**Background**

Households with a small dining room eat as four on most days and as six when guests come. They want a round dining table that extends to an oval. They have no cupboard for spare table parts. The table is sold through furniture shops and finished at home by the buyer.

**Goals**

- Seat four when round and six when extended, with at least 650 mm of table edge for each person.
- When round, stand within a circle of 1,400 mm, feet included. When extended, be no longer than 1,800 mm.
- Let one person change it over without tools, pulling with no more than 100 N and lifting with no more than 40 N.
- Keep every part on the table in both states.
- Leave no step above 0.5 mm at any joint in the eating surface.

**Constraints**

- Chairs have 450 mm seats: the eating surface stands 740 to 780 mm above the floor, with 630 mm clear beneath everything under the top.
- Carry 1,000 N anywhere on the top, round or extended, without breaking or tipping.
- Withstand a 400 N sideways push at table height with two feet caught.
- Weigh no more than 55 kg, so that two people can carry it.
- Pass through a 750 mm doorway. The buyer completes it with one hand tool.
- Work all year in heated rooms, where wood swells and shrinks by about 1.7% across the grain.
- Volume: 2,000 a year, in batches.
- The maker is a furniture workshop with general woodworking machines. No mould or die may be made for this table.

# The design

**1. Seats set the outline**

A 1,200 mm round top has 3,770 mm of edge, or 942 mm for each of four people. A 400 mm leaf between two half tops adds 800 mm of edge, so six people get 762 mm each. Extended, the top measures 1,600 x 1,200 mm.

**2. The legs travel with the halves**

The hard load case is 1,000 N on the edge. The table's 44 kg (432 N) must hold it down.

- *Fixed four-legged frame with a sliding top.* With feet 432 mm from the middle, the extended end overhangs by 368 mm. That gives 368 Nm against 432 N x 0.432 m = 187 Nm, so the table tips.
- *Two legs and an apron frame on each half.* The feet move out with the ends, and the overhang stays at 168 mm. That is 168 Nm against 273 Nm at the extended ends, and against 187 Nm at the long sides or when round, so it stands.

The legs lean out 5.5 degrees along the diagonals. Upright legs would stand 382 mm out and tip, at 218 Nm against 165 Nm. The price is that the feet reach 27 mm past the edge of the round top.

**3. The leaf folds and turns over under the top**

A one-piece leaf is 1,200 mm long, and the closed frame is only 754 mm wide inside. Two loose panels would fit, but each weighs about 0.4 x 0.6 x 0.025 m x 680 kg/m³ = 4.1 kg, or 40 N, and its pins and keepers take it just over the lifting limit.

So the leaf is two hinged panels, and one of them turns about a 10 mm steel rod that carries much of the weight. The rod lies 155 mm from the fold. After half a turn the folded leaf spans 310 mm to one side of the table's middle and 290 mm to the other, between slides that are 664 mm apart.

The depth under the top adds up as follows:

- 24 mm above the stowed leaf, for the 22 mm pivot blocks and a latch that ends on top
- 50 mm for two panels
- 2 mm of felt
- 20 mm for the support beneath

That makes 96 mm. The knee limit allows 105 mm.

**4. Steel slides carry the gap**

Wooden slides 45 mm high would need about 0.8 mm of play for damp air (1.7% of 45 mm). Over a 400 mm overlap, that lets each half droop by 1 in 500. Bought ball-bearing slides of 45 x 600 mm keep their fit, and 400 mm of each top rail stays engaged when open.

The worst bending of the pair comes from 1,000 N at a leaf joint, with feet 1,264 mm apart: 1,000 x 0.832 x 0.432 / 1.264 = 284 Nm, or 142 Nm a side with the load midway between the slides. If one top rail carries all of that, its channel section (about 1,290 mm³) sees some 110 MPa before the ball grooves are taken off. With the load at the leaf's edge, the nearer slide can take up to 284 x 944 / 688 = 390 Nm. The table's own weight adds about (216 N x 0.432 m - 38 Nm) / 2 = 28 Nm a side, the 38 Nm being for the half top and frame outside the joint. Together that is about 420 Nm, or some 325 MPa, and mild steel may stay bent. The slides are therefore ordered to a 150 kg rating for the pair, with rails of steel that yields at 420 MPa or more. A heavier rail would add to the pull.

Each half can draw back 20 mm from the leaf. This frees the 12 mm alignment pins before the leaf is lifted.

**5. Whatever runs just under the tops must keep its height**

The two middle rails, two runners, two cross rails and the leaf support form one carriage. The runners' felt lies 0.5 mm under the tops, and the cross rails 1 mm. Solid beech runners 73.5 mm high would grow 1.25 mm in damp air and jam. Runners and cross rails are therefore hardwood plywood, 18 and 22 mm thick.

The runners also hide the slides in the open gap and catch the leaf when it comes off its pins.

**6. Flat, level joints**

The half tops and leaf panels are 25 mm hardwood plywood with oak veneer on both faces. Solid wood would move 13 mm between side aprons screwed on 774 mm apart. A 32 mm board would add about 7.7 kg and, at this table height, leave only 618 mm under the leaf support.

MDF would be cheaper, flatter and smoother under the veneer, but a sleeve breaks out of it at about 670 N. With 1,000 N on a leaf corner, the outer of a panel's three pins on that side takes about 730 N, if they share as equal springs. Hardwood plywood is at least twice as strong across its layers, so a sleeve should hold 2 x 670 = 1,340 N.

Solid ash lipping, 20 mm wide with 12 mm rounded edges, covers the plywood's edge where arms and chairs touch it.

Six brass pins across each joint set the level. An 8 mm pin in an 8.3 mm sleeve allows a 0.15 mm step. Over-centre latches pull the joints shut: four hold the oval, and three of them hold the round table.

**7. Legs that come off**

With its legs on, the table is 760 mm deep and does not go straight through the door. Each ash leg has two flats that wedge against the square ends of the aprons. Two M8 hanger bolts through a beech corner block pull it in, and the buyer needs only a 13 mm spanner.

A 400 N push on two legs gives 200 N x 733 mm = 147 Nm a leg. Over bolts 41 mm apart that is 3.6 kN in one bolt, or 6.7 MPa under its 28 mm washer. Glue, four dowels and four screws hold each block to its aprons.

**Making, at 2,000 a year**

- **Tops and panels:** sawn from veneered board, edge-banded and CNC-routed face down. All pilots are therefore on the underside. Edge holes are bored in a jig.
- **Lipping:** curved pieces are hollowed from short strips and straight ones are moulded. Both are flushed and rounded on their board after gluing.
- **Legs:** turned, then flats and bolt holes are cut from one side.
- **Aprons, support, runners, rails and blocks:** sawn from strip and drilled in jigs, so their sections are constant.
- **Rod and spacers:** turned from bar.
- **Bought:** slides, hinges, latches, pins and sleeves, bushes, screws, bolts, dowels, felt and edge band.

**Assembly**

1. Band and lip the boards, finish them, and glue in the pins and sleeves.
2. Dowel, glue and screw the corner blocks to the aprons. Screw each frame under its half top.
3. Bond the hinges between the leaf panels. Fit the pivot blocks, rod and spacers.
4. Put the bushed cross rails on the rod and screw the felted support beneath them.
5. Screw the slides' lugs to the cross rails and runners.
6. Bring both halves up to the leaf and screw the slides to them.
7. Fit keepers and latches, and set them in their slots.
8. Drive the hanger bolts into the legs and stick on the glides. The buyer bolts the legs on.

**Check against the brief**

| Target | Verdict |
|---|---|
| 650 mm of edge each | Met: 942 mm round, 762 mm extended |
| 1,400 mm circle; 1,800 mm long | Met: 1,255 mm over the feet; 1,600 mm |
| Pull of 100 N | To be tested. Floor 0.25 x 432 / 2 = 54 N, plus about 8 N in the slides. Felt that grips at 0.4 brings it to 94 N, and runner, felt and slide all at their tallest could exceed the limit; the 0.5 mm gap over the felt must then grow |
| Lift of 40 N | To be tested; estimated at 27 N to stow |
| All parts stay on the table | Met: the folded leaf, 600 mm long, stows between slides 664 mm apart |
| 0.5 mm step | To be tested: 0.15 mm from pin play, plus boring error and any bow in the plywood between the pins |
| Height 740 to 780 mm | Met: 760 mm |
| 630 mm clear | Met: 639 mm under the leaf support, 657 mm under the aprons |
| 1,000 N, no tipping | Met: 168 Nm against 187 Nm |
| 1,000 N, no breaking | To be tested at the leaf's corners. On estimate, the outer pin takes about 730 N, and a sleeve in the plywood holds about 1,340 N. The nearer slide sees some 325 MPa against the 420 MPa that its rails are ordered to, but the slide maker has yet to confirm that steel. The slides' screws into the plywood are also to be tested |
| 400 N sideways | To be tested with the top weighted, as an empty table tips at 187 / 0.76 = 246 N |
| 55 kg | Met: 44 kg |
| Doorway, one tool | Met: 121 mm deep with the legs off |
| Seasonal movement | Met at the runners and cross rails, by the plywood, and at the lipping, which swells 1.7% of 25 mm = 0.4 mm in thickness |
| No moulds or dies | Met: the made parts are cut from board, strip or bar |

Two more points stay open. The slides may sag about 6 mm under 1,000 N on the leaf midway between them, and the nearer one up to 6 x 390 / 142 = 16 mm with the load at the leaf's edge. The shops have yet to be asked whether that will do; if not, the rails must be stiffer. The folded panels lie with their eating surfaces together and no felt between them, so crumbs can scratch the lacquer. A scratch test must show whether a harder lacquer is needed.

The pins' hold in the plywood and the slides' steel are still unproven. Both hold up the table's release. Next:

1. Load a leaf corner with 1,000 N, and look for cracks round the pins and sleeves.
2. Settle the rails' steel with the slide maker, then check that the same load leaves them straight.

design.py (build123d, millimetres) builds the pieces and their assembly, and ends with product, the parts list, where each made piece names the folder of its shop programs. Its other words: bodies: what moves as one, the first standing still; joins: how the copies of a body hold; joints: a tree, each at 0 in the pose drawn; after: joints that move first; holds_by: the pair that keeps a setting, or hand, or load; flexible: thin and springy; stops: copies that meet at the end of a range; order: each copy with the way it comes from, and how far; show: about six seconds of the product at work; carries: the load of its use; yearly: how many are made in a year; spec: the ratings, loads, sizes and flows of such a product. Part 1 of 2:

FILE: design.py
"""Round dining table that opens to an oval on ball-bearing slides, with a butterfly leaf."""
from math import asin, atan2, cos, degrees, hypot, radians, sqrt, tan

from build123d import *


# Top. Heights of the frame count from the top's underside, a half's x from its joint.
HEIGHT, TOP_T, TOP_R, LEAF_W = 760, 25, 600, 400
UNDER = HEIGHT - TOP_T
LIP_W, LIP_R, LIP_COUNT = 20, 12, 5  # solid lipping: width, rounding, segments to a half; glued on oversize, then flushed and rounded with its board
LIP_ANGLE = 180 / LIP_COUNT
CORE_R = TOP_R - LIP_W
GROOVE_W, GROOVE_DEPTH = 8, 8.5  # groove for the lipping
LIP_TONGUE_T, LIP_TONGUE_W = 7.8, 8
EDGE_T = 1  # oak edging on the joint and fold edges
PIN_Y = (-520, -440, -80, 80, 440, 520)  # brass table pins and sleeves, two pairs under each overhang of the leaf
PIN_D, PIN_OUT, PIN_NOSE, PIN_TIP_D = 8, 12, 4, 5  # the nose lifts the leaf off the runners' felt
SLEEVE_D, SLEEVE_BORE, SLEEVE_L = 10, 8.3, 25  # a pin's shank has the sleeve's outer sizes
FIT, GLUE_ROOM = 0.1, 1  # room for glue round pins, sleeves, hinges and rod, and under what is glued in a blind hole

# Holes for countersunk wood screws and pan heads
SCREW_HOLE = {4: (4.5, 9, 10), 5: (5.5, 11, 12)}  # clearance, countersink, counterbore
PILOT_D, BLOCK_PILOT_D = 2.8, 3.5
HEAD_SUNK, PILOT_LONG, PILOT_DEEP, PILOT_SHORT = 0.5, 24, 21, 16

# Aprons
APRON_L, APRON_H, APRON_END_R, EASE = 363, 78, 5, 1.5
APRON_T = 20
APRON_IN = 377  # inner face, from the middle of the round top
APRON_MID = APRON_IN + APRON_T / 2
SET_BACK = 1  # side aprons end short of the joint, so that the tops meet first
SIDE_APRON_L = APRON_L - SET_BACK
APRON_WEB = 22  # wood under the screw heads
SIDE_SCREW_X, END_SCREW_X = (60, 180, 300), (-300, -100, 100, 300)

# Legs
LEG_AT, SPLAY = 382, 5.5  # middle of the head in x and y; lean along the diagonal
LEG_D, FOOT_D, LEG_HEAD_L, LEG_BLEND_R = 52, 33, 125, 3000
GLIDE_D, GLIDE_T = 25, 2
LEG_H = UNDER - GLIDE_T
LEG_L = LEG_H / cos(radians(SPLAY))
LEG_TRIM = 4  # the outline runs past the level ends; the foot's sanded edge is left square
LEG_FLAT = LEG_AT - APRON_L
BOLT_FLAT, BOLT_Z = 18, (-20, -61)
BOLT_D, BOLT_METRIC, BOLT_PLAIN, BOLT_WOOD, BOLT_SUNK = 8, 40, 10, 50, 38  # hanger bolt M8 x 100, and its depth in the leg
BOLT_HOLE, BOLT_PILOT, WASHER_T, LOCK_WASHER_T = 10, 6, 3, 2

# Corner blocks
BLOCK_IN, BLOCK_T, BLOCK_H = 475, 40, 76  # inner face along the diagonal; the leg seats on the apron ends, clear of the block
BLOCK_L = 2 * (APRON_IN * sqrt(2) - BLOCK_IN)
BLOCK_SCREW_D, BLOCK_SCREW_X, BLOCK_SCREW_Z, BLOCK_WEB = 5, 319, (-12, -64), 19
DOWEL_D, DOWEL_L, DOWEL_IN, DOWEL_X, DOWEL_Z = 10, 30, 12, 328, (-28, -48)  # dowels take the bolts' pull into the aprons; length in the apron

# Runners, felted on top, and the bought table slides behind them
RUNNER_H, RUNNER_GAP, SIDE_GAP = 76, 0.5, 2  # lower edge under the top; running gaps over the felt and beside the carriage
RUNNER_L, RUNNER_T, PAD_W, PAD_T = 520, 18, 15, 2
RUNNER_MID = APRON_IN - SIDE_GAP - RUNNER_T / 2
RUNNER_TOP = RUNNER_GAP + PAD_T
SLIDE_L, SLIDE_W, SLIDE_H, SLIDE_T, SLIDE_LIP, SLIDE_GAP = 600, 24, 45, 2, 9.5, 1  # 400 of each top rail stays in the middle rail
SLIDE_Y, SLIDE_Z = RUNNER_MID - RUNNER_T / 2 - SLIDE_GAP - SLIDE_W / 2, -49  # the rails hang low enough for the folding panel to pass
MIDDLE_W, MIDDLE_H, BALL_D, CAGE_L, TAB_L = 17, 33, 5, 370, 10
BALL_Y, BALL_Z = SLIDE_W / 4, [SLIDE_Z + s * (SLIDE_H - 2 * SLIDE_T + MIDDLE_H) / 4 for s in (-1, 1)]
FLANGE_X, FLANGE_SCREW_X, FLANGE_SCREW_Y = (5, 295), (130, 210, 245, 280), -4  # a driver reaches these screws with the table open
LUG_W, LUG_T, LUG_SCREW_Y, LUG_END = 30, 3, (280, 300), 9  # lugs under the middle rail carry the cross rails and the runner
SPARE, OVERRUN = 20, 1  # each half draws back from the leaf, and could run on past where the tops meet
TRAVEL = (-LEAF_W / 2 - OVERRUN, SPARE)

# Butterfly leaf and its carriage
PIVOT_Y = -155  # the front panel turns over, so that its latch ends on top of the stowed leaf
PIVOT_Z = TOP_T - (RUNNER_H - PAD_T) / 2  # the folded leaf lies level on the support's felt
ROD_D, ROD_CHAMFER = 10, 0.8
PIVOT_BLOCK_X, PIVOT_BLOCK_W, PIVOT_BLOCK_L, PIVOT_BLOCK_H, PIVOT_SCREW_Y = 180, 30, 90, 22, 22
RAIL_IN, RAIL_T, RAIL_GAP = 218, 22, 1
RAIL_X, RAIL_H, RAIL_L = RAIL_IN + RAIL_T / 2, RUNNER_H - RAIL_GAP, 2 * (SLIDE_Y - SIDE_GAP) - SLIDE_W
BUSH_D, BUSH_L, BUSH_FLANGE_D, BUSH_FLANGE_T = 12, 15, 18, 1  # plain bush 10 x 12 x 15, its flange trapped by the spacer
ROD_L = 2 * (RAIL_IN + RAIL_T - 4)
SPACER_D, SPACER_BORE, SPACER_PLAY = 18, 10.2, 1
SPACER_X = PIVOT_BLOCK_X + PIVOT_BLOCK_W / 2
SPACER_L = RAIL_IN - BUSH_FLANGE_T - SPACER_X - SPACER_PLAY
SUPPORT_Y, SUPPORT_L, SUPPORT_W, SUPPORT_T, SUPPORT_R, SUPPORT_SCREW_Y = 130, 520, 50, 20, 6, 13
HINGE_X, HINGE_D, HINGE_L = (-140, 0, 140), 16, 16.5  # concealed barrel hinges, bonded in, as spreading them would split the core
LINK_R, LINK_W, LINK_T, LINK_ARC, SHOE_W = 13.5, 5, 2.2, 104, 2  # their links, as arcs about the fold

# Table latch 75 x 24 and its keeper; the latch's origin is under the lever's pivot
LATCH_Y, LATCH_BACK = 550, 14
REVERSED_Y = 490  # the far left latch is turned round, so that the folding panel bears only keepers
LATCH_L, LATCH_W, LATCH_T, WIRE_D, RIVET_D, LATCH_HOLE = 75, 24, 1.2, 2, 3, 4.3
LEVER_Z, LEVER_R, BAIL_X, BAIL_Z, BAIL_END, BASE_L = 8.4, 6.6, -7, 6, 28, 47
LEVER_W = LATCH_W - 2 * WIRE_D - 2
BAIL_STRETCH = 0.2
LATCH_SET = 1.5  # slots let each base and keeper be set this far either way
HOOK_X, HOOK_W, KEEPER_L = BAIL_END - WIRE_D + BAIL_STRETCH, 12.5, 15
BASE_HOLES, KEEPER_HOLES = [(-41, -14), (-41, 14)], [(HOOK_X + 9.5, -7), (HOOK_X + 9.5, 7)]

UP, DOWN = (Align.CENTER, Align.CENTER, Align.MIN), (Align.CENTER, Align.CENTER, Align.MAX)
SIDES = (-1, 1)


def seat(point, normal, x_dir=None):
    """A place on a face; its z points out of the wood."""
    return Location(Plane(point, x_dir=x_dir, z_dir=normal))


def below(points, z=0):
    return [seat((x, y, z), (0, 0, -1)) for x, y in points]


def edge_seats(x, way, ys):
    return [seat((x, y, TOP_T / 2), (way, 0, 0)) for y in ys]


def latch_seat(joint_x, y, way=1):
    """way: the side of the joint that the lever is on."""
    return seat((joint_x + way * LATCH_BACK, y, 0), (0, 0, -1), (-way, 0, 0))


def latch_holes(holes, *seats):
    return [latch_seat(*s) * Pos(x, across) for s in seats for x, across in holes]


def mitre_seats(x, y, zs, way):
    """On a corner block, square to its two aprons; way 1 faces the apron."""
    return [Pos(-BLOCK_IN, 0) * Rot(0, 0, -45 * s) * seat((x, s * y, z), (0, way * s, 0)) for s in SIDES for z in zs]


# Places of the screws and dowels, in the coordinates of the piece that they pass through
SIDE_SCREWS = below([(x, 0) for x in SIDE_SCREW_X], -APRON_WEB)
END_SCREWS = below([(x, 0) for x in END_SCREW_X], -APRON_WEB)
BLOCK_SCREWS = mitre_seats(BLOCK_SCREW_X, APRON_IN - BLOCK_WEB, BLOCK_SCREW_Z, -1)
BLOCK_DOWELS = mitre_seats(DOWEL_X, APRON_IN, DOWEL_Z, 1)
BLOCK_BOLTS = [seat((0, 0, z), (-1, 0, 0)) for z in BOLT_Z]
FLANGE_SCREWS = below([(x, FLANGE_SCREW_Y) for x in FLANGE_SCREW_X], -SLIDE_T)
LUG_SCREWS = below([(s * RAIL_X, y - SLIDE_Y) for y in (*LUG_SCREW_Y, RUNNER_MID) for s in SIDES], -RUNNER_H - LUG_T)
PIVOT_SCREWS = below([(0, s * PIVOT_SCREW_Y) for s in SIDES], -PIVOT_BLOCK_H)
SUPPORT_SCREWS = below([(x, s * SUPPORT_SCREW_Y) for x in (-RAIL_X, RAIL_X) for s in SIDES], -SUPPORT_T)
LEG_LEAN = Rot(0, -SPLAY, 0)
LEG_BOLTS = [LEG_LEAN.inverse() * seat((-BOLT_FLAT, 0, z), (-1, 0, 0)) for z in BOLT_Z]

# Blind holes of each piece: (places, diameter, depth)
FRAME_PILOTS = [(SET_BACK + x, s * APRON_MID) for x in SIDE_SCREW_X for s in SIDES] + [(APRON_MID, y) for y in END_SCREW_X]
SLIDE_PILOTS = [(x, s * SLIDE_Y + FLANGE_SCREW_Y) for x in FLANGE_SCREW_X for s in SIDES]
PIN_HOLE = (SLEEVE_D + FIT, SLEEVE_L + GLUE_ROOM)
TOP_HOLES = [(below(FRAME_PILOTS + SLIDE_PILOTS), PILOT_D, PILOT_DEEP), (edge_seats(0, -1, PIN_Y), *PIN_HOLE)]
ROUND_LATCHES, REVERSED_LATCH = [(0, s * LATCH_Y) for s in SIDES], (0, REVERSED_Y, -1)
LEFT_TOP_HOLES = [*TOP_HOLES, ([Rot(0, 0, 180) * p for p in latch_holes(KEEPER_HOLES, *ROUND_LATCHES) + latch_holes(BASE_HOLES, REVERSED_LATCH)], PILOT_D, PILOT_SHORT)]
RIGHT_TOP_HOLES = [*TOP_HOLES, (latch_holes(BASE_HOLES, *ROUND_LATCHES) + latch_holes(KEEPER_HOLES, REVERSED_LATCH), PILOT_D, PILOT_SHORT)]
OVAL_LATCHES = [(-LEAF_W / 2, -LATCH_Y), (-LEAF_W / 2, REVERSED_Y, -1), (LEAF_W / 2, -LATCH_Y), (LEAF_W / 2, LATCH_Y)]
LEG_HOLES = [(LEG_BOLTS, BOLT_PILOT, BOLT_SUNK + 2)]
BLOCK_HOLES = [(BLOCK_DOWELS, DOWEL_D, DOWEL_L - DOWEL_IN + GLUE_ROOM)]
RUNNER_HOLES = [(below([(s * RAIL_X, 0) for s in SIDES], -RUNNER_H), PILOT_D, PILOT_LONG)]
RAIL_HOLES = [(below([(0, s * y) for s in SIDES for y in LUG_SCREW_Y] + [(0, SUPPORT_Y + s * SUPPORT_SCREW_Y) for s in SIDES], -RUNNER_H), PILOT_D, PILOT_LONG)]


def panel_holes(side):
    """side: -1 the pivot panel, 1 the folding panel."""
    pins = [p for k in SIDES for p in edge_seats(k * LEAF_W / 2, k, [y for y in PIN_Y if y * side > 0])]
    left, right = (s for s in OVAL_LATCHES if s[1] * side > 0)
    latch = latch_holes(KEEPER_HOLES if side > 0 else BASE_HOLES, left) + latch_holes(KEEPER_HOLES, right)
    hinges = [seat((x, 0, TOP_T / 2), (0, -side, 0)) for x in HINGE_X]
    pivot = below([(s * PIVOT_BLOCK_X, PIVOT_Y + k * PIVOT_SCREW_Y) for s in SIDES for k in SIDES])
    return [(pins, *PIN_HOLE), (hinges, HINGE_D + FIT, HINGE_L + GLUE_ROOM), (latch, PILOT_D, PILOT_SHORT)] + [(pivot, PILOT_D, PILOT_DEEP)] * (side < 0)


def apron_holes(face, ends, start=0):
    """For the corner blocks' screws and dowels."""
    rows = (BLOCK_SCREW_X, BLOCK_SCREW_Z, BLOCK_PILOT_D, PILOT_SHORT), (DOWEL_X, DOWEL_Z, DOWEL_D, DOWEL_IN + GLUE_ROOM)
    return [([seat((end * x - start, face * APRON_T / 2, z), (0, face, 0)) for end in ends for z in zs], d, depth) for x, zs, d, depth in rows]


def side_apron_holes(side):
    return apron_holes(-side, [1], SET_BACK)


END_APRON_HOLES = apron_holes(-1, SIDES)


def blind_holes(holes):
    for places, diameter, depth in holes:
        with Locations(*places):
            Cylinder(diameter / 2, depth, align=DOWN, mode=Mode.SUBTRACT)


def screw_holes(places, counterbored=False, d=4):
    clear, sink, bore = SCREW_HOLE[d]
    with Locations(*places):
        CounterSinkHole(clear / 2, sink / 2, counter_sink_angle=90)
        if counterbored:
            CounterSinkHole(clear / 2, bore / 2, counter_sink_angle=118)


def half_top(holes):
    # Board bought with oak veneer on both faces
    with BuildPart() as top:
        Cylinder(CORE_R, TOP_T, align=UP)
        with BuildSketch(Plane.XY.offset(TOP_T / 2)):
            Circle(TOP_R)
            Circle(CORE_R - GROOVE_DEPTH, mode=Mode.SUBTRACT)
        extrude(amount=GROOVE_W / 2, both=True, mode=Mode.SUBTRACT)
        split(bisect_by=Plane.YZ.offset(EDGE_T))
        blind_holes(holes)
    return top.part


def make_left_top():
    return half_top(LEFT_TOP_HOLES)


def make_right_top():
    return half_top(RIGHT_TOP_HOLES)


def leaf_panel(side):
    with BuildPart() as panel:
        with Locations((0, side * (CORE_R + EDGE_T) / 2)):
            Box(LEAF_W - 2 * EDGE_T, CORE_R - EDGE_T, TOP_T, align=UP)
        with Locations((0, side * CORE_R, TOP_T / 2)):
            Box(LEAF_W, 2 * GROOVE_DEPTH, GROOVE_W, mode=Mode.SUBTRACT)
        blind_holes(panel_holes(side))
    return panel.part


def make_pivot_panel():
    return leaf_panel(-1)


def make_folding_panel():
    return leaf_panel(1)


def lipping_section():
    with BuildSketch() as section:
        with Locations((CORE_R + LIP_W / 2, 0)):
            Rectangle(LIP_W, TOP_T)
        fillet(section.vertices().group_by(Axis.X)[-1], LIP_R)
        with Locations((CORE_R - LIP_TONGUE_W / 2, 0)):
            Rectangle(LIP_TONGUE_W, LIP_TONGUE_T)
    return section.sketch


def make_curved_lipping():
    with BuildPart() as lipping:
        with BuildSketch(Plane.XZ.rotated((0, 0, -LIP_ANGLE / 2))):
            add(lipping_section())
        revolve(axis=Axis.Z, revolution_arc=LIP_ANGLE)
    return lipping.part


def make_leaf_lipping():
    with BuildPart() as lipping:
        with BuildSketch(Plane.XZ):
            add(lipping_section())
        extrude(amount=LEAF_W / 2, both=True)
    return lipping.part


def side_apron(side):
    with BuildPart() as apron:
        with BuildSketch(Plane.YZ):
            RectangleRounded(APRON_T, APRON_H, EASE, align=(Align.CENTER, Align.MAX))
        extrude(amount=SIDE_APRON_L)
        with BuildSketch(Plane.XZ) as outline:
            Rectangle(SIDE_APRON_L, APRON_H, align=(Align.MIN, Align.MAX))
            fillet(outline.vertices().group_by(Axis.X)[0].sort_by(Axis.Y)[0], APRON_END_R)
        extrude(amount=APRON_T, both=True, mode=Mode.INTERSECT)
        screw_holes(SIDE_SCREWS, counterbored=True)
        blind_holes(side_apron_holes(side))
    return apron.part


def make_side_apron_a():
    return side_apron(-1)


def make_side_apron_b():
    return side_apron(1)


def make_end_apron():
    with BuildPart() as apron:
        with BuildSketch(Plane.YZ):
            RectangleRounded(APRON_T, APRON_H, EASE, align=(Align.CENTER, Align.MAX))
        extrude(amount=APRON_L, both=True)
        screw_holes(END_SCREWS, counterbored=True)
        blind_holes(END_APRON_HOLES)
    return apron.part


def make_corner_block():
    with BuildPart() as block:
        with BuildSketch():
            Trapezoid(BLOCK_L, BLOCK_T, 45, rotation=-90, align=(Align.CENTER, Align.MIN))
        extrude(amount=-BLOCK_H)
        fillet(block.edges().filter_by(Axis.Y), EASE)
        with Locations(*BLOCK_BOLTS):
            Hole(BOLT_HOLE / 2)
        screw_holes(BLOCK_SCREWS, counterbored=True, d=BLOCK_SCREW_D)
        blind_holes(BLOCK_HOLES)
    return block.part


def leg_outline():
    """Radius and height, from the head to the foot."""
    with BuildLine() as outline:
        FilletPolyline((LEG_D / 2, LEG_TRIM), (LEG_D / 2, -LEG_HEAD_L), (FOOT_D / 2, -LEG_L - LEG_TRIM), radius=LEG_BLEND_R)
    return outline.wire()


def make_leg():
    level = LEG_LEAN.inverse()
    with BuildPart() as leg:
        with BuildSketch(Plane.XZ):
            with BuildLine():
                add(leg_outline())
                Polyline((LEG_D / 2, LEG_TRIM), (0, LEG_TRIM), (0, -LEG_L - LEG_TRIM), (FOOT_D / 2, -LEG_L - LEG_TRIM))
            make_face()
        revolve(axis=Axis.Z)
        with Locations(level):
            Box(LEG_H, LEG_H, LEG_H, align=DOWN, mode=Mode.INTERSECT)
        with Locations(*[level * Rot(0, 0, a) * Pos(-flat, 0) for a, flat in ((-45, LEG_FLAT), (0, BOLT_FLAT), (45, LEG_FLAT))]):
            Box(LEG_D, LEG_D, 2 * APRON_H, align=(Align.MAX, Align.CENTER, Align.CENTER), mode=Mode.SUBTRACT)
        blind_holes(LEG_HOLES)
    return leg.part


def make_runner():
    with BuildPart() as runner:
        with Locations((0, 0, -RUNNER_TOP)):
            Box(RUNNER_L, RUNNER_T, RUNNER_H - RUNNER_TOP, align=DOWN)
        fillet(runner.edges().filter_by(Axis.X), EASE)
        blind_holes(RUNNER_HOLES)
    return runner.part


def make_cross_rail():
    with BuildPart() as rail:
        with Locations((0, 0, -RAIL_GAP)):
            Box(RAIL_T, RAIL_L, RAIL_H, align=DOWN)
        fillet(rail.edges().filter_by(Axis.Y), EASE)
        with Locations(seat((0, PIVOT_Y, PIVOT_Z), (1, 0, 0))):
            Hole(BUSH_D / 2)
        blind_holes(RAIL_HOLES)
    return rail.part


def make_leaf_support():
    with BuildPart() as support:
        with BuildSketch(Plane.YZ):
            RectangleRounded(SUPPORT_W, SUPPORT_T, SUPPORT_R, align=(Align.CENTER, Align.MAX))
        extrude(amount=SUPPORT_L / 2, both=True)
        screw_holes(SUPPORT_SCREWS)
    return support.part


def make_pivot_block():
    with BuildPart() as block:
        Box(PIVOT_BLOCK_W, PIVOT_BLOCK_L, PIVOT_BLOCK_H, align=DOWN)
        fillet(block.edges().filter_by(Axis.Y), EASE)
        with Locations(seat((0, 0, PIVOT_Z), (1, 0, 0))):
            Hole((ROD_D + FIT) / 2)
        screw_holes(PIVOT_SCREWS)
    return block.part


def pin(diameter, length, lead_in, align=Align.CENTER):
    with BuildPart() as piece:
        Cylinder(diameter / 2, length, align=align)
        chamfer(piece.edges().filter_by(GeomType.CIRCLE), lead_in)
    return piece.part


def ring(diameter, bore, length):
    with BuildPart() as piece:
        Cylinder(diameter / 2, length, align=UP)
        Hole(bore / 2)
    return piece.part


def make_pivot_rod():
    return pin(ROD_D, ROD_L, ROD_CHAMFER)


def make_spacer():
    return ring(SPACER_D, SPACER_BORE, SPACER_L)


# Bought parts

def make_slide_top_rail():
    """Its origin is under its half's joint edge."""
    with BuildPart() as rail:
        with BuildSketch(Plane.YZ):
            with Locations((SLIDE_W / 2, SLIDE_Z)):
                Rectangle(SLIDE_LIP, SLIDE_H, align=(Align.MAX, Align.CENTER))
            with Locations((SLIDE_W / 2 - SLIDE_T, SLIDE_Z)):
                Rectangle(SLIDE_LIP, SLIDE_H - 2 * SLIDE_T, align=(Align.MAX, Align.CENTER), mode=Mode.SUBTRACT)
            with Locations(*[(BALL_Y, z) for z in BALL_Z]):
                Circle(BALL_D / 2 + 0.02, mode=Mode.SUBTRACT)
        extrude(amount=SLIDE_L / 2, both=True)
        with BuildSketch(Plane.YZ.offset(FLANGE_X[0])):
            with Locations((SLIDE_W / 2, 0)):
                Rectangle(SLIDE_W, SLIDE_T, align=Align.MAX)
                Rectangle(SLIDE_T, -SLIDE_Z, align=Align.MAX)
        extrude(amount=FLANGE_X[1] - FLANGE_X[0])
        with Locations(*[(-LEAF_W / 2 - end - s * TAB_L, (SLIDE_W - SLIDE_LIP) / 2, SLIDE_Z) for s, end in zip(SIDES, TRAVEL)]):
            Box(TAB_L, SLIDE_LIP - SLIDE_T, TAB_L)
        blind_holes([(FLANGE_SCREWS, SCREW_HOLE[4][0], SLIDE_T)])
    return rail.part

def make_slide_middle_rail():
    """The table's middle lies toward -y."""
    with BuildPart() as rail:
        with BuildSketch(Plane.YZ):
            with Locations((0, SLIDE_Z)):
                Rectangle(MIDDLE_W, MIDDLE_H)
                Rectangle(MIDDLE_W, MIDDLE_H - 2 * SLIDE_T, mode=Mode.SUBTRACT)
                Rectangle(2 * SLIDE_T, MIDDLE_H)
        extrude(amount=SLIDE_L / 2, both=True)
        with Locations(*[(s * (SLIDE_L - CAGE_L) / 2, s * BALL_Y, z) for s in SIDES for z in BALL_Z]):
            Cylinder(BALL_D / 2, CAGE_L, rotation=(0, 90, 0))
        with Locations((0, 0, SLIDE_Z)):
            Box(TAB_L, MIDDLE_W, TAB_L)
        with Locations(*[(s * RAIL_X, 0, -RUNNER_H) for s in SIDES]):
            Box(LUG_W, 2 * SLIDE_T, RUNNER_H + SLIDE_Z, align=UP)
            with Locations((0, (LUG_SCREW_Y[0] + RUNNER_MID) / 2 - SLIDE_Y)):
                Box(LUG_W, RUNNER_MID - LUG_SCREW_Y[0] + 2 * LUG_END, LUG_T, align=DOWN)
        screw_holes(LUG_SCREWS)
    return rail.part

def make_edging(start, end, holes, diameter):
    """Cut from the roll and pressed on the sawn blank; routing and boring the board make its notches and holes."""
    with BuildPart() as edging:
        with BuildSketch():
            with Locations((start, 0)):
                Rectangle(end - start, TOP_T, align=(Align.MIN, Align.CENTER))
            with Locations((-CORE_R, 0), (CORE_R, 0)):
                Rectangle(2 * GROOVE_DEPTH, GROOVE_W, mode=Mode.SUBTRACT)
            with Locations(*[(x, 0) for x in holes if start < x < end]):
                Circle((diameter + FIT) / 2, mode=Mode.SUBTRACT)
        extrude(amount=-EDGE_T)
    return edging.part


def make_alignment_pin():
    with BuildPart() as piece:
        Cylinder(SLEEVE_D / 2, SLEEVE_L, align=DOWN)
        Cylinder(PIN_D / 2, PIN_OUT - PIN_NOSE, align=UP)
        with Locations((0, 0, PIN_OUT)):
            Cone(PIN_D / 2, PIN_TIP_D / 2, PIN_NOSE, align=DOWN)
    return piece.part


def make_runner_pad():
    with BuildPart() as pad:
        Box(RUNNER_L, PAD_W, PAD_T, align=UP)
    return pad.part


def make_support_pad():
    """Stuck round both upper edges of the support."""
    with BuildPart() as pad:
        with BuildSketch(Plane.YZ):
            with Locations((0, -SUPPORT_T / 2)):
                RectangleRounded(SUPPORT_W + 2 * PAD_T, SUPPORT_T + 2 * PAD_T, SUPPORT_R + PAD_T)
                RectangleRounded(SUPPORT_W, SUPPORT_T, SUPPORT_R, mode=Mode.SUBTRACT)
        extrude(amount=LEAF_W / 2, both=True)
        split(bisect_by=Plane.XY.offset(-SUPPORT_T / 2))
    return pad.part


def make_bush():
    with BuildPart() as bush:
        Cylinder(BUSH_D / 2, BUSH_L - BUSH_FLANGE_T, align=DOWN)
        Cylinder(BUSH_FLANGE_D / 2, BUSH_FLANGE_T, align=UP)
        Hole(ROD_D / 2 + 0.03)
    return bush.part


def make_wood_screw(length, d=4):
    with BuildPart() as screw:
        with BuildSketch(Plane.XZ):
            Polygon((0, 0), (0, -length), (0.15, -length), (d / 2, 1.2 * d - length), (d / 2, -d / 2), (d, 0), align=None)
        revolve(axis=Axis.Z)
    return screw.part


def make_pan_screw(length, d, head, height):
    with BuildPart() as screw:
        with BuildSketch(Plane.XZ):
            Polygon((0, height), (0, -length), (0.4, -length), (d / 2, 0.8 * d - length), (d / 2, 0), (head / 2, 0), (head / 2, 0.6 * height), (head / 3, height), align=None)
        revolve(axis=Axis.Z)
    return screw.part


def make_hanger_bolt():
    r, shank, tip = BOLT_D / 2, 3.55, -BOLT_PLAIN - BOLT_WOOD
    with BuildPart() as bolt:
        with BuildSketch(Plane.XZ):
            Polygon((0, BOLT_METRIC), (0, tip), (1, tip), (r, tip + 6), (r, -BOLT_PLAIN), (shank, -BOLT_PLAIN), (shank, 0), (r, 0), (r, BOLT_METRIC), align=None)
        revolve(axis=Axis.Z)
        chamfer(bolt.edges().sort_by(Axis.Z)[-1], 0.75)
    return bolt.part


def make_nut(flats=13, height=8, flange=17.9, edge=1.2):
    with BuildPart() as nut:
        with BuildSketch():
            RegularPolygon(flats / 2, 6, major_radius=False)
        extrude(amount=height)
        Cylinder(flange / 2, edge, align=UP)
        with Locations((0, 0, edge)):
            Cone(flange / 2, flats / 2 - 0.1, 1.1, align=UP)
        Hole(BOLT_D / 2)
    return nut.part


def arc_plate(x, width, start=-LINK_ARC / 2, arc=LINK_ARC, mode=Mode.ADD):
    """A curved plate of the hinge, centred on the fold, in the x-th of three layers."""
    with BuildSketch(Plane.YZ.offset(x * LINK_T), mode=Mode.PRIVATE) as plate:
        with BuildLine(mode=Mode.PRIVATE) as line:
            CenterArc((0, 0), LINK_R, start - 90, arc)
        SlotArc(line.wire(), width)
    extrude(plate.sketch, amount=LINK_T / 2, both=True, mode=mode)


def make_hinge_half():
    with BuildPart() as half:
        with Locations(seat((0, 0, -TOP_T / 2), (0, 1, 0))):
            Cylinder(HINGE_D / 2, HINGE_L, align=UP)
        with Locations((-0.1, 0, -11)):
            Box(3 * LINK_T + 0.2, 28, 11, mode=Mode.SUBTRACT)
        arc_plate(1, LINK_W)
        arc_plate(1, SHOE_W + 0.1, mode=Mode.SUBTRACT)
    return half.part


def make_hinge_link():
    shoe = LINK_ARC - 90  # each shoe runs a quarter turn in its half's slot
    with BuildPart() as link:
        arc_plate(0, LINK_W)
        arc_plate(1, SHOE_W, LINK_ARC / 2 - shoe, shoe)
        arc_plate(-1, SHOE_W, arc=shoe)
    return link.part


def latch_slots(holes):
    with BuildSketch(mode=Mode.PRIVATE) as slots:
        with Locations(*holes):
            SlotCenterToCenter(2 * LATCH_SET, LATCH_HOLE)
    extrude(slots.sketch, amount=LATCH_T, mode=Mode.SUBTRACT)


def make_latch_base():
    # The rivet draws the lever's cheeks onto the base, so that the lever stays where it is put
    wide, ear = LEVER_W - 2 * LATCH_T, LEVER_R - LATCH_T - 0.3
    with BuildPart() as base:
        with BuildSketch():
            with Locations(((ear - BASE_L) / 2, 0)):
                Rectangle(BASE_L + ear, wide)
            SlotCenterPoint((BASE_HOLES[0][0], 0), BASE_HOLES[1], 2 * (BASE_L + BASE_HOLES[0][0]))  # lugs beside the lever
        extrude(amount=LATCH_T)
        with BuildSketch(Plane.XZ):
            Rectangle(2 * ear, LEVER_Z, align=(Align.CENTER, Align.MIN))
            with Locations((0, LEVER_Z)):
                Circle(ear)
        extrude(amount=wide / 2, both=True)
        with Locations((0, 0, LATCH_T)):
            Box(3 * ear, wide - 2 * LATCH_T, LATCH_L, align=UP, mode=Mode.SUBTRACT)
        latch_slots(BASE_HOLES)
        with Locations(Location((0, 0, LEVER_Z), (90, 0, 0))):
            Cylinder(RIVET_D / 2, LEVER_W)
            with Locations(*[(0, 0, s * (LEVER_W / 2 + 0.3)) for s in SIDES]):
                Cylinder(0.8 * RIVET_D, 0.6)
    return base.part


def make_latch_lever():
    top, tail, t = LEVER_Z + LEVER_R, BAIL_END - LATCH_L, LATCH_T
    with BuildPart() as lever:
        with BuildSketch(Plane.XZ):
            for centre, radius in (((0, LEVER_Z), LEVER_R), ((BAIL_X, BAIL_Z), WIRE_D / 2 + t), ((0.72 * tail, top - t), t)):
                with Locations(centre):
                    Circle(radius)
            make_hull()
        extrude(amount=LEVER_W / 2, both=True)
        with Locations((0, 0, top - t), (LATCH_L, 0, top + t)):
            Box(2 * LATCH_L, LEVER_W - 2 * t, LATCH_L, align=DOWN, mode=Mode.SUBTRACT)
        with BuildSketch(Plane.XZ):  # finger tab
            Polygon((0.7 * tail, top), (0.85 * tail, top), (tail, top + 2 * t), (tail, top + t), (0.85 * tail, top - t), (0.7 * tail, top - t), align=None)
        extrude(amount=LEVER_W / 2, both=True)
        for x, z, d in ((0, LEVER_Z, RIVET_D), (BAIL_X, BAIL_Z, WIRE_D)):
            with Locations(Location((x, 0, z), (90, 0, 0))):
                Hole(d / 2)
    return lever.part


def make_latch_bail():
    # Its ends are sprung tight into the lever, so that it doesn't drop when unhooked
    y, back, front = (LATCH_W - WIRE_D) / 2, BAIL_X - WIRE_D / 2, BAIL_END - WIRE_D / 2
    with BuildPart() as bail:
        with BuildLine():
            path = FilletPolyline((back, -y, BAIL_Z), (front, -y, BAIL_Z), (front, y, BAIL_Z), (back, y, BAIL_Z), radius=1.3 * WIRE_D)
        with BuildSketch(Plane((back, -y, BAIL_Z), z_dir=(1, 0, 0))):
            Circle(WIRE_D / 2)
        sweep(path=path)
        with Locations(*[seat((BAIL_X, s * y, BAIL_Z), (0, s, 0)) for s in SIDES]):
            Cylinder(WIRE_D / 2 - 0.01, y - LEVER_W / 2 + LATCH_T, align=DOWN)
    return bail.part


def make_keeper():
    curl = BAIL_Z + 0.75 * WIRE_D
    with BuildPart() as keeper:
        with BuildSketch(Plane.XZ):
            with Locations((HOOK_X + WIRE_D, curl)):
                Circle(WIRE_D + LATCH_T)
                Circle(WIRE_D, mode=Mode.SUBTRACT)
                Rectangle(LATCH_L, LATCH_L, align=(Align.MAX, Align.MIN), mode=Mode.INTERSECT)
            with Locations((HOOK_X, 0)):
                Rectangle(LATCH_T, curl, align=(Align.MAX, Align.MIN))
        extrude(amount=HOOK_W / 2, both=True)
        with BuildSketch():
            with Locations((HOOK_X + KEEPER_L / 2, 0)):
                RectangleRounded(KEEPER_L, LATCH_W, 1.5 * LATCH_T)
        extrude(amount=LATCH_T)
        latch_slots(KEEPER_HOLES)
    return keeper.part


# Places in the open table. Left comes before right, and front before back, but the left half's own pieces run from back to front.
MIDDLE = Pos(0, 0, UNDER)
HALVES = [MIDDLE * Pos(-LEAF_W / 2, 0) * Rot(0, 0, 180), MIDDLE * Pos(LEAF_W / 2, 0)]
LIPPINGS = [h * Rot(0, 0, (k + 0.5) * LIP_ANGLE - 90) * Pos(0, 0, TOP_T / 2) for h in HALVES for k in range(LIP_COUNT)]
APRONS_A, APRONS_B = ([h * Pos(SET_BACK, s * APRON_MID) for h in HALVES] for s in SIDES)
END_APRONS = [h * Rot(0, 0, -90) * Pos(0, APRON_MID) for h in HALVES]
CORNERS = [h * Rot(0, 0, 45 * s) for h in HALVES for s in SIDES]
BLOCKS = [c * Pos(BLOCK_IN, 0) for c in CORNERS]
LEG_HEADS = [c * Pos(LEG_AT * sqrt(2), 0) for c in CORNERS]
BOLTS = [b * p for b in BLOCKS for p in BLOCK_BOLTS]
TOP_RAILS = [h * Pos(0, s * SLIDE_Y) for h in HALVES for s in SIDES]
SLIDES = [MIDDLE * Rot(0, 0, a) * Pos(0, SLIDE_Y) for a in (180, 0)]
RUNNERS = [MIDDLE * Pos(0, s * RUNNER_MID) for s in SIDES]
PINS = [MIDDLE * p for k in SIDES for p in edge_seats(k * LEAF_W / 2, -1, PIN_Y)]
SUPPORT = MIDDLE * Pos(0, SUPPORT_Y, -RUNNER_H)
PIVOT = MIDDLE * Pos(0, PIVOT_Y, PIVOT_Z)
PIVOT_BLOCKS = [MIDDLE * Pos(s * PIVOT_BLOCK_X, PIVOT_Y) for s in SIDES]
LATCHES = [MIDDLE * latch_seat(*s) for s in OVAL_LATCHES]
KEEPERS = LATCHES + [MIDDLE * latch_seat(-LEAF_W / 2, LATCH_Y), MIDDLE * latch_seat(LEAF_W / 2, REVERSED_Y, -1)]  # the last two take the far latches of the round table


def sunk(places, seats):
    return [place * s * Pos(0, 0, -HEAD_SUNK) for place in places for s in seats]


if __name__ == "__main__":
    lipping, leaf_lipping, apron_a, apron_b, end_apron = make_curved_lipping(), make_leaf_lipping(), make_side_apron_a(), make_side_apron_b(), make_end_apron()
    block, leg, runner, runner_pad, top_rail, middle_rail = make_corner_block(), make_leg(), make_runner(), make_runner_pad(), make_slide_top_rail(), make_slide_middle_rail()
    rail, pivot_block, spacer, bush, hinge, link = make_cross_rail(), make_pivot_block(), make_spacer(), make_bush(), make_hinge_half(), make_hinge_link()
    base, lever, bail, keeper = make_latch_base(), make_latch_lever(), make_latch_bail(), make_keeper()
    screw, short_screw, block_screw, bolt, nut = make_wood_screw(40), make_wood_screw(25), make_wood_screw(35, BLOCK_SCREW_D), make_hanger_bolt(), make_nut()
    latch_screw, slide_screw = make_pan_screw(16, 3.9, 7.4, 3.2), make_pan_screw(22, 4.2, 8, 3.5)
    dowel, edge_pin, sleeve, glide = pin(DOWEL_D, DOWEL_L, 1.5), make_alignment_pin(), ring(SLEEVE_D, SLEEVE_BORE, SLEEVE_L), pin(GLIDE_D, GLIDE_T, 0.2)
    washer, lock_washer = ring(28, 9, WASHER_T), ring(14.8, 8.8, LOCK_WASHER_T)
    top_edging, leaf_edging = make_edging(-CORE_R, CORE_R, PIN_Y, SLEEVE_D), make_edging(0, CORE_R, PIN_Y, SLEEVE_D)
    fold_edging = make_edging(EDGE_T - LEAF_W / 2, LEAF_W / 2 - EDGE_T, HINGE_X, HINGE_D)
    assembly = Compound(children=[
        HALVES[0] * make_left_top(),  # Left top-1
        HALVES[1] * make_right_top(),  # Right top-1
        *[p * lipping for p in LIPPINGS],  # Curved lipping
        MIDDLE * make_pivot_panel(),  # Pivot panel-1
        MIDDLE * make_folding_panel(),  # Folding panel-1
        *[MIDDLE * Location((0, 0, TOP_T / 2), (0, 0, 90 * s)) * leaf_lipping for s in SIDES],  # Leaf lipping
        *[h * seat((0, 0, TOP_T / 2), (-1, 0, 0), (0, 1, 0)) * top_edging for h in HALVES],  # Top edging
        *[MIDDLE * seat((k * LEAF_W / 2, 0, TOP_T / 2), (k, 0, 0), (0, s, 0)) * leaf_edging for s in SIDES for k in SIDES],  # Leaf edging
        *[MIDDLE * seat((0, 0, TOP_T / 2), (0, -s, 0), (1, 0, 0)) * fold_edging for s in SIDES],  # Fold edging
        *[p * edge_pin for p in PINS],  # Alignment pin
        *[p * sleeve for p in PINS],  # Pin sleeve
        *[p * apron_a for p in APRONS_A],  # Side apron A
        *[p * apron_b for p in APRONS_B],  # Side apron B
        *[p * end_apron for p in END_APRONS],  # End apron
        *[p * screw for a, b, e in zip(APRONS_A, APRONS_B, END_APRONS) for p in sunk([a, b], SIDE_SCREWS) + sunk([e], END_SCREWS)],  # Apron screw
        *[p * block for p in BLOCKS],  # Corner block
        *[b * p * Pos(0, 0, DOWEL_IN - DOWEL_L / 2) * dowel for b in BLOCKS for p in BLOCK_DOWELS],  # Block dowel
        *[p * block_screw for p in sunk(BLOCKS, BLOCK_SCREWS)],  # Block screw
        *[p * LEG_LEAN * leg for p in LEG_HEADS],  # Leg
        *[p * LEG_LEAN * s * Pos(0, 0, BOLT_PLAIN + BOLT_WOOD - BOLT_SUNK) * bolt for p in LEG_HEADS for s in LEG_BOLTS],  # Hanger bolt
        *[p * Pos(LEG_H * tan(radians(SPLAY)), 0, -LEG_H - GLIDE_T / 2) * glide for p in LEG_HEADS],  # Glide
        *[p * washer for p in BOLTS],  # Washer
        *[p * Pos(0, 0, WASHER_T) * lock_washer for p in BOLTS],  # Lock washer
        *[p * Pos(0, 0, WASHER_T + LOCK_WASHER_T) * nut for p in BOLTS],  # Nut
        *[p * top_rail for p in TOP_RAILS],  # Slide top rail
        *[p * middle_rail for p in SLIDES],  # Slide middle rail
        *[r * p * slide_screw for r in TOP_RAILS for p in FLANGE_SCREWS],  # Slide screw
        *[p * short_screw for p in sunk(SLIDES, LUG_SCREWS)],  # Lug screw
        *[p * runner for p in RUNNERS],  # Runner
        *[p * Pos(0, 0, -RUNNER_TOP) * runner_pad for p in RUNNERS],  # Runner pad
        *[MIDDLE * Pos(s * RAIL_X, 0) * rail for s in SIDES],  # Cross rail
        SUPPORT * make_leaf_support(),  # Leaf support-1
        SUPPORT * make_support_pad(),  # Support pad-1
        *[p * screw for p in sunk([SUPPORT], SUPPORT_SCREWS)],  # Support screw
        *[p * pivot_block for p in PIVOT_BLOCKS],  # Pivot block
        *[p * screw for p in sunk(PIVOT_BLOCKS, PIVOT_SCREWS)],  # Pivot screw
        PIVOT * Rot(0, 90, 0) * make_pivot_rod(),  # Pivot rod-1
        *[PIVOT * seat((s * SPACER_X, 0, 0), (s, 0, 0)) * spacer for s in SIDES],  # Spacer
        *[PIVOT * seat((s * RAIL_IN, 0, 0), (-s, 0, 0)) * bush for s in SIDES],  # Bush
        *[Location((x, 0, HEIGHT), (0, 0, 180)) * hinge for x in HINGE_X],  # Hinge fixed half
        *[Pos(x, 0, HEIGHT) * link for x in HINGE_X],  # Hinge link
        *[Pos(x, 0, HEIGHT) * hinge for x in HINGE_X],  # Hinge moving half
        *[p * keeper for p in KEEPERS],  # Keeper
        *[p * base for p in LATCHES],  # Latch base
        *[p * lever for p in LATCHES],  # Latch lever
        *[p * bail for p in LATCHES],  # Latch bail
        *[p * Pos(x, y, LATCH_T) * latch_screw for p in KEEPERS for x, y in KEEPER_HOLES],  # Keeper screw
        *[p * Pos(x, y, LATCH_T) * latch_screw for p in LATCHES for x, y in BASE_HOLES],  # Latch screw
    ])


def some(name, k, each=1):
    """The copies in the k-th lot of a piece."""
    return [f"{name}-{n + 1}" for n in range(k * each, (k + 1) * each)]


def out(place, axis=(0, 0, 1)):
    return [round(c, 6) for c in (place * Pos(*axis)).position - place.position]


def put(copies, way, travel=60):
    return {"put": copies, "from": list(way), "travel": travel}


def group(name, first, steps):
    return {"group": name, "steps": [{"put": [first]}, *steps]}


def keeper_copies(k):
    return some("Keeper", k) + some("Keeper screw", k, 2)


def base_copies(k):
    return some("Latch base", k) + some("Latch screw", k, 2)


def half_steps(h, side):
    """The frame is screwed up by itself, where a driver has room, and then goes under its top."""
    blocks, frame = [], []
    for j, k in enumerate((2 * h, 2 * h + 1)):
        end, beside = (out(BLOCKS[k] * BLOCK_SCREWS[2 * n]) for n in (1 - j, j))
        blocks.append(group(f"block {k + 1}", f"Corner block-{k + 1}", [put(some("Block dowel", 2 * k + n, 2), out(BLOCKS[k] * BLOCK_DOWELS[2 * n])) for n in (0, 1)]))
        frame += [put([f"@block {k + 1}"], end), put(some("Block screw", 2 * k + 1 - j, 2), end),
                  put(some(f"Side apron {'AB'[j]}", h), [-c for c in beside]), put(some("Block screw", 2 * k + j, 2), beside)]
    joint = out(HALVES[h], LEFT)
    top = [put(some("Top edging", h), joint), *[put(some("Curved lipping", k), out(LIPPINGS[k], RIGHT)) for k in range(h * LIP_COUNT, (h + 1) * LIP_COUNT)],
           put(some(("Pin sleeve", "Alignment pin")[h], h, 6), joint), put([f"@{side} frame"], BELOW), put(some("Apron screw", h, 10), BELOW, 100)]
    return [*blocks, group(f"{side} frame", f"End apron-{h + 1}", frame), group(f"{side} half", f"{side.title()} top-1", top)]


def corner_joins(k):
    block, half = f"Corner block-{k + 1}", k // 2 + 1
    aprons = (f"End apron-{half}", f"Side apron B-{half}") if k % 2 else (f"Side apron A-{half}", f"End apron-{half}")
    return [(block, a) for a in aprons] + [(d, c) for n, a in enumerate(aprons) for d in some("Block dowel", 2 * k + n, 2) for c in (block, a)]


def panel_fittings(k):
    """What is glued to the k-th panel, in order, and the way it comes from."""
    inward, outward = (BACK, FRONT)[k], (FRONT, BACK)[k]
    return [(some("Fold edging", k), inward), (some("Leaf edging", 2 * k), LEFT), (some("Leaf edging", 2 * k + 1), RIGHT),
            (some("Leaf lipping", k), outward), (some("Alignment pin", k, 3), LEFT), (some("Pin sleeve", 2 + k, 3), RIGHT)]


def panel_copies(k):
    return [c for copies, _ in panel_fittings(k) for c in copies]


def leg_steps(k):
    inward = out(BOLTS[2 * k])
    return [group(f"leg {k + 1}", f"Leg-{k + 1}", [put(some("Hanger bolt", k, 2), inward), put(some("Glide", k), BELOW)]),
            put([f"@leg {k + 1}"], out(BOLTS[2 * k], BELOW)), *[put(some(name, k, 2), inward) for name in ("Washer", "Lock washer", "Nut")]]

def latch_joints(k, on):
    place, n = LATCHES[k], k + 1
    return [{"name": f"lever {n}", "type": "hinge", "on": on, "moves": f"lever {n}", "at": (place * Pos(0, 0, LEVER_Z)).position,
             "axis": out(place, (0, 1, 0)), "range": [0, 130], "after": {f"bail {n}": 130}, "holds_by": [f"Latch lever-{n}", f"Latch base-{n}"]},
            {"name": f"bail {n}", "type": "hinge", "on": f"lever {n}", "moves": f"bail {n}", "at": (place * Pos(BAIL_X, 0, BAIL_Z)).position,
             "axis": out(place, (0, -1, 0)), "range": [0, 160], "after": DRAWN, "holds_by": [f"Latch bail-{n}", f"Latch lever-{n}"]}]


def latches(lever_angle, bail_angle, which=(1, 2, 3, 4)):
    return {f"{part} {n}": angle for n in which for part, angle in (("lever", lever_angle), ("bail", bail_angle))}


def swung(angle):
    """The leaf part way over: the folding panel rides on the felt of the back runner, then on that of the support."""
    fold = (Pos(0, PIVOT_Y, PIVOT_Z) * Rot(-angle, 0, 0) * Pos(0, -PIVOT_Y, TOP_T - PIVOT_Z)).position
    rests = [(SUPPORT_Y - SUPPORT_W / 2 + SUPPORT_R, -RUNNER_H - SUPPORT_R, SUPPORT_R + PAD_T)] + [(RUNNER_MID - PAD_W / 2, 0, 0)] * (angle < 90)
    tilt = max(degrees(atan2(z - fold.Z, y - fold.Y) + asin((TOP_T + r) / hypot(z - fold.Z, y - fold.Y))) for y, z, r in rests)
    return {"swing": angle, **dict.fromkeys(FOLDED, min(90, (angle + tilt + 0.5) / 2))}


LEFT, RIGHT, FRONT, BACK, BELOW, ABOVE = (-1, 0, 0), (1, 0, 0), (0, -1, 0), (0, 1, 0), (0, 0, -1), (0, 0, 1)
PANELS = ("Pivot panel-1", "Folding panel-1")

SLIDE_UNITS = [[f"Slide middle rail-{n}", f"Slide top rail-{3 - n}", f"Slide top rail-{2 + n}"] for n in (1, 2)]
RIGHT_LOTS = {"Curved lipping": LIP_COUNT, "Top edging": 1, "Alignment pin": 6, "Side apron A": 1, "Side apron B": 1, "End apron": 1, "Apron screw": 10,
              "Slide top rail": 2, "Slide screw": 8, "Corner block": 2, "Block dowel": 8, "Block screw": 8,
              "Leg": 2, "Hanger bolt": 4, "Glide": 2, "Washer": 4, "Lock washer": 4, "Nut": 4}
CARRIAGE_LOTS = {"Slide middle rail": 2, "Lug screw": 12, "Runner": 2, "Runner pad": 2, "Cross rail": 2, "Leaf support": 1, "Support pad": 1, "Support screw": 4, "Bush": 2}
PIVOT_LOTS = {"Pivot panel": 1, "Pivot block": 2, "Pivot screw": 4, "Pivot rod": 1, "Spacer": 2, "Hinge fixed half": 3}
MADE = {**dict.fromkeys(["Left top", "Right top", "Pivot panel", "Folding panel"], ("plywood", "oak")),  # hardwood plywood: the pin sleeves could break out of MDF
        **dict.fromkeys(["Curved lipping", "Leaf lipping", "Side apron A", "Side apron B", "End apron", "Leg"], ("ash", "oak")),
        **dict.fromkeys(["Corner block", "Leaf support", "Pivot block"], ("beech", "beech")),
        # Runners and cross rails stand on the slides' lugs, just under the tops: veneered hardwood plywood keeps their height in damp and dry air
        "Runner": ("plywood", "teak"), "Cross rail": ("plywood", "beech"),
        "Pivot rod": ("free-cutting steel 11SMnPb30", "zinc steel"), "Spacer": ("acetal (POM)", "black plastic")}
LATCH = {"bought": "over-centre table latch 75 mm, slotted lugs, friction-riveted lever, sprung wire bail", "material": "zinc steel", "finish": "zinc steel"}
HINGE = {"bought": "concealed barrel hinge 16 mm, 180 degrees", "material": "brass", "finish": "brass"}
SLIDE = {"bought": "ball-bearing table extension slide 45 x 600, three rails, opens 440, with end stops and butterfly-leaf lugs, 150 kg a pair, rails of steel that yields at 420 MPa or more",
         "material": "zinc steel", "finish": "zinc steel"}
DRAWN = {"left slide": SPARE, "right slide": SPARE}
FOLDED = {"fold 1": 90, "fold 2": 90}
STOWED = {**FOLDED, "swing": 180, **latches(0, 20)}
ON_RUNNER = -degrees(RUNNER_GAP / (RUNNER_MID + PAD_W / 2 + PIVOT_Y))  # off its pins, the leaf sinks onto the runners' felt

product = {
    "name": "Extending dining table",
    "yearly": 2000,
    "pieces": {
        **{name: {"folder": name.lower().replace(" ", "_"), "material": material, "finish": finish} for name, (material, finish) in MADE.items()},
        **dict.fromkeys(["Apron screw", "Support screw", "Pivot screw"], {"bought": "WOOD 4x40"}),
        **dict.fromkeys(["Keeper screw", "Latch screw"], {"bought": "TAPPING 3.9x16"}),
        "Block screw": {"bought": "WOOD 5x35"}, "Lug screw": {"bought": "WOOD 4x25"}, "Slide screw": {"bought": "TAPPING 4.2x22"},
        "Hanger bolt": {"bought": "hanger bolt M8 x 100, zinc steel", "material": "zinc steel", "finish": "zinc steel", "grams": 24.4,
                        "threads": [{"male": True, "d": 8, "pitch": 1.25, "from": [0, 0, 0], "to": [0, 0, BOLT_METRIC]},
                                    {"male": True, "d": 8, "pitch": -3.6, "from": [0, 0, -BOLT_PLAIN], "to": [0, 0, -BOLT_PLAIN - BOLT_WOOD]}]},
        "Washer": {"bought": "timber washer ISO7094 M8, 28 x 3, zinc steel", "material": "mild steel", "finish": "zinc steel", "grams": 13},
        "Lock washer": {"bought": "spring lock washer M8, DIN 127 B, 8.1 x 14.8 x 2", "material": "zinc steel", "finish": "zinc steel", "grams": 1.6},
        "Nut": {"bought": "flange nut M8, smooth, class 8, zinc plated, DIN 6923", "material": "steel, class 8", "finish": "zinc steel", "grams": 7.9,
                "threads": [{"male": False, "d": 8, "pitch": 1.25, "from": [0, 0, 0], "to": [0, 0, 8]}]},
        "Glide": {"bought": "self-adhesive felt glide 25 x 2", "material": "felt", "finish": "beige felt", "grams": 0.3},
        "Bush": {"bought": "flanged plain bush 10 x 12 x 15, flange 18, plastic", "material": "filled pa6 with solid lubricant", "finish": "dark grey plastic", "grams": 1},
        "Block dowel": {"bought": "wood dowel 10 x 30, beech, fluted", "material": "beech", "finish": "beech", "grams": 1.6},
        "Alignment pin": {"bought": "brass table alignment pin 8 mm, shank 10 x 25", "material": "brass", "finish": "brass"},
        "Pin sleeve": {"bought": "brass sleeve 10 x 25 for an 8 mm table pin", "material": "brass", "finish": "brass"},
        **{f"{name} edging": {"bought": f"oak edge banding 25 x 1, {length} long", "material": "oak", "finish": "oak"}
           for name, length in (("Top", 2 * CORE_R), ("Leaf", CORE_R), ("Fold", LEAF_W - 2 * EDGE_T))},
        "Runner pad": {"bought": "self-adhesive felt strip 15 x 2", "material": "felt", "finish": "brown felt"},
        "Support pad": {"bought": "self-adhesive felt strip 70 x 2", "material": "felt", "finish": "brown felt"},
        "Slide top rail": SLIDE, "Slide middle rail": SLIDE,
        "Hinge fixed half": HINGE, "Hinge link": HINGE, "Hinge moving half": HINGE,
        "Latch base": {**LATCH, "grams": 8.9}, "Latch lever": {**LATCH, "grams": 12.1}, "Latch bail": {**LATCH, "material": "spring steel", "grams": 2.4, "flexible": True},
        "Keeper": {**LATCH, "bought": "hooked keeper for table latch, slotted", "grams": 4.6},
    },
    "bodies": {
        "left half": ["Left top-1"],
        "carriage": [c for name, each in CARRIAGE_LOTS.items() for c in some(name, 0, each)],
        "right half": ["Right top-1", *base_copies(2), *base_copies(3), *keeper_copies(5), *[c for name, each in RIGHT_LOTS.items() for c in some(name, 1, each)]],
        "pivot panel": [*[c for name, each in PIVOT_LOTS.items() for c in some(name, 0, each)], *panel_copies(0), *base_copies(0), *keeper_copies(2)],
        "hinge links": some("Hinge link", 0, 3),
        "folding panel": ["Folding panel-1", *panel_copies(1), *keeper_copies(1), *keeper_copies(3), *some("Hinge moving half", 0, 3)],
        **{f"{part} {n}": [f"Latch {part}-{n}"] for part in ("lever", "bail") for n in (1, 2, 3, 4)},
    },
    "joins": [
        *[[c, top, "glue"] for h, (top, pins) in enumerate((("Left top-1", "Pin sleeve"), ("Right top-1", "Alignment pin")))
          for c in some("Curved lipping", h, LIP_COUNT) + some("Top edging", h) + some(pins, h, 6)],
        *[[c, panel, "glue"] for k, panel in enumerate(PANELS) for c in panel_copies(k)],
        *[[*pair, "glue"] for k in range(4) for pair in corner_joins(k)],
        *[[f"Glide-{n}", f"Leg-{n}", "glue"] for n in (1, 2, 3, 4)],
        *[[f"Runner pad-{n}", f"Runner-{n}", "glue"] for n in (1, 2)], ["Support pad-1", "Leaf support-1", "glue"],
        *[["Pivot rod-1", f"Pivot block-{n}", "glue"] for n in (1, 2)],
        *[[f"Hinge {half} half-{n}", panel, "glue"] for half, panel in zip(("fixed", "moving"), PANELS) for n in (1, 2, 3)],
    ],
    "joints": [
        {"name": "left slide", "type": "slide", "on": "left half", "moves": "carriage", "at": [-LEAF_W / 4, 0, UNDER + SLIDE_Z], "axis": RIGHT,
         "range": TRAVEL, "after": STOWED},
        {"name": "right slide", "type": "slide", "on": "carriage", "moves": "right half", "at": [LEAF_W / 4, 0, UNDER + SLIDE_Z], "axis": RIGHT,
         "range": TRAVEL, "after": STOWED},
        {"name": "swing", "type": "hinge", "on": "carriage", "moves": "pivot panel", "at": PIVOT.position, "axis": LEFT,
         "range": [ON_RUNNER, 180], "after": {**DRAWN, **FOLDED}, "holds_by": "hand"},
        # The hinges' half turn is two quarter turns, one on each side of their links
        *[{"name": f"fold {n}", "type": "hinge", "on": on, "moves": moves, "at": [0, 0, HEIGHT], "axis": RIGHT, "range": [0, 90],
           "after": {**DRAWN, f"fold {3 - n}": 90}, "holds_by": "hand"} for n, on, moves in ((1, "pivot panel", "hinge links"), (2, "hinge links", "folding panel"))],
        *[j for k, on in enumerate(("pivot panel", "left half", "right half", "right half")) for j in latch_joints(k, on)],
    ],
    "stops": [
        # With both halves pushed in, the tops meet before the slides reach their inner stops
        *[{"joint": f"{side} slide", "at": at, "between": [middle, rail]} for at in TRAVEL
          for middle, *rails in SLIDE_UNITS for side, rail in zip(("left", "right"), rails)],
        {"joint": "swing", "at": ON_RUNNER, "between": ["Pivot panel-1", "Runner pad-1"]},
        {"joint": "swing", "at": 180, "between": ["Folding panel-1", "Support pad-1"]},
        *[{"joint": f"fold {n}", "at": at, "between": ["Hinge link-2", f"Hinge {half} half-2"]} for n, half in ((1, "fixed"), (2, "moving")) for at in (0, 90)],
    ],
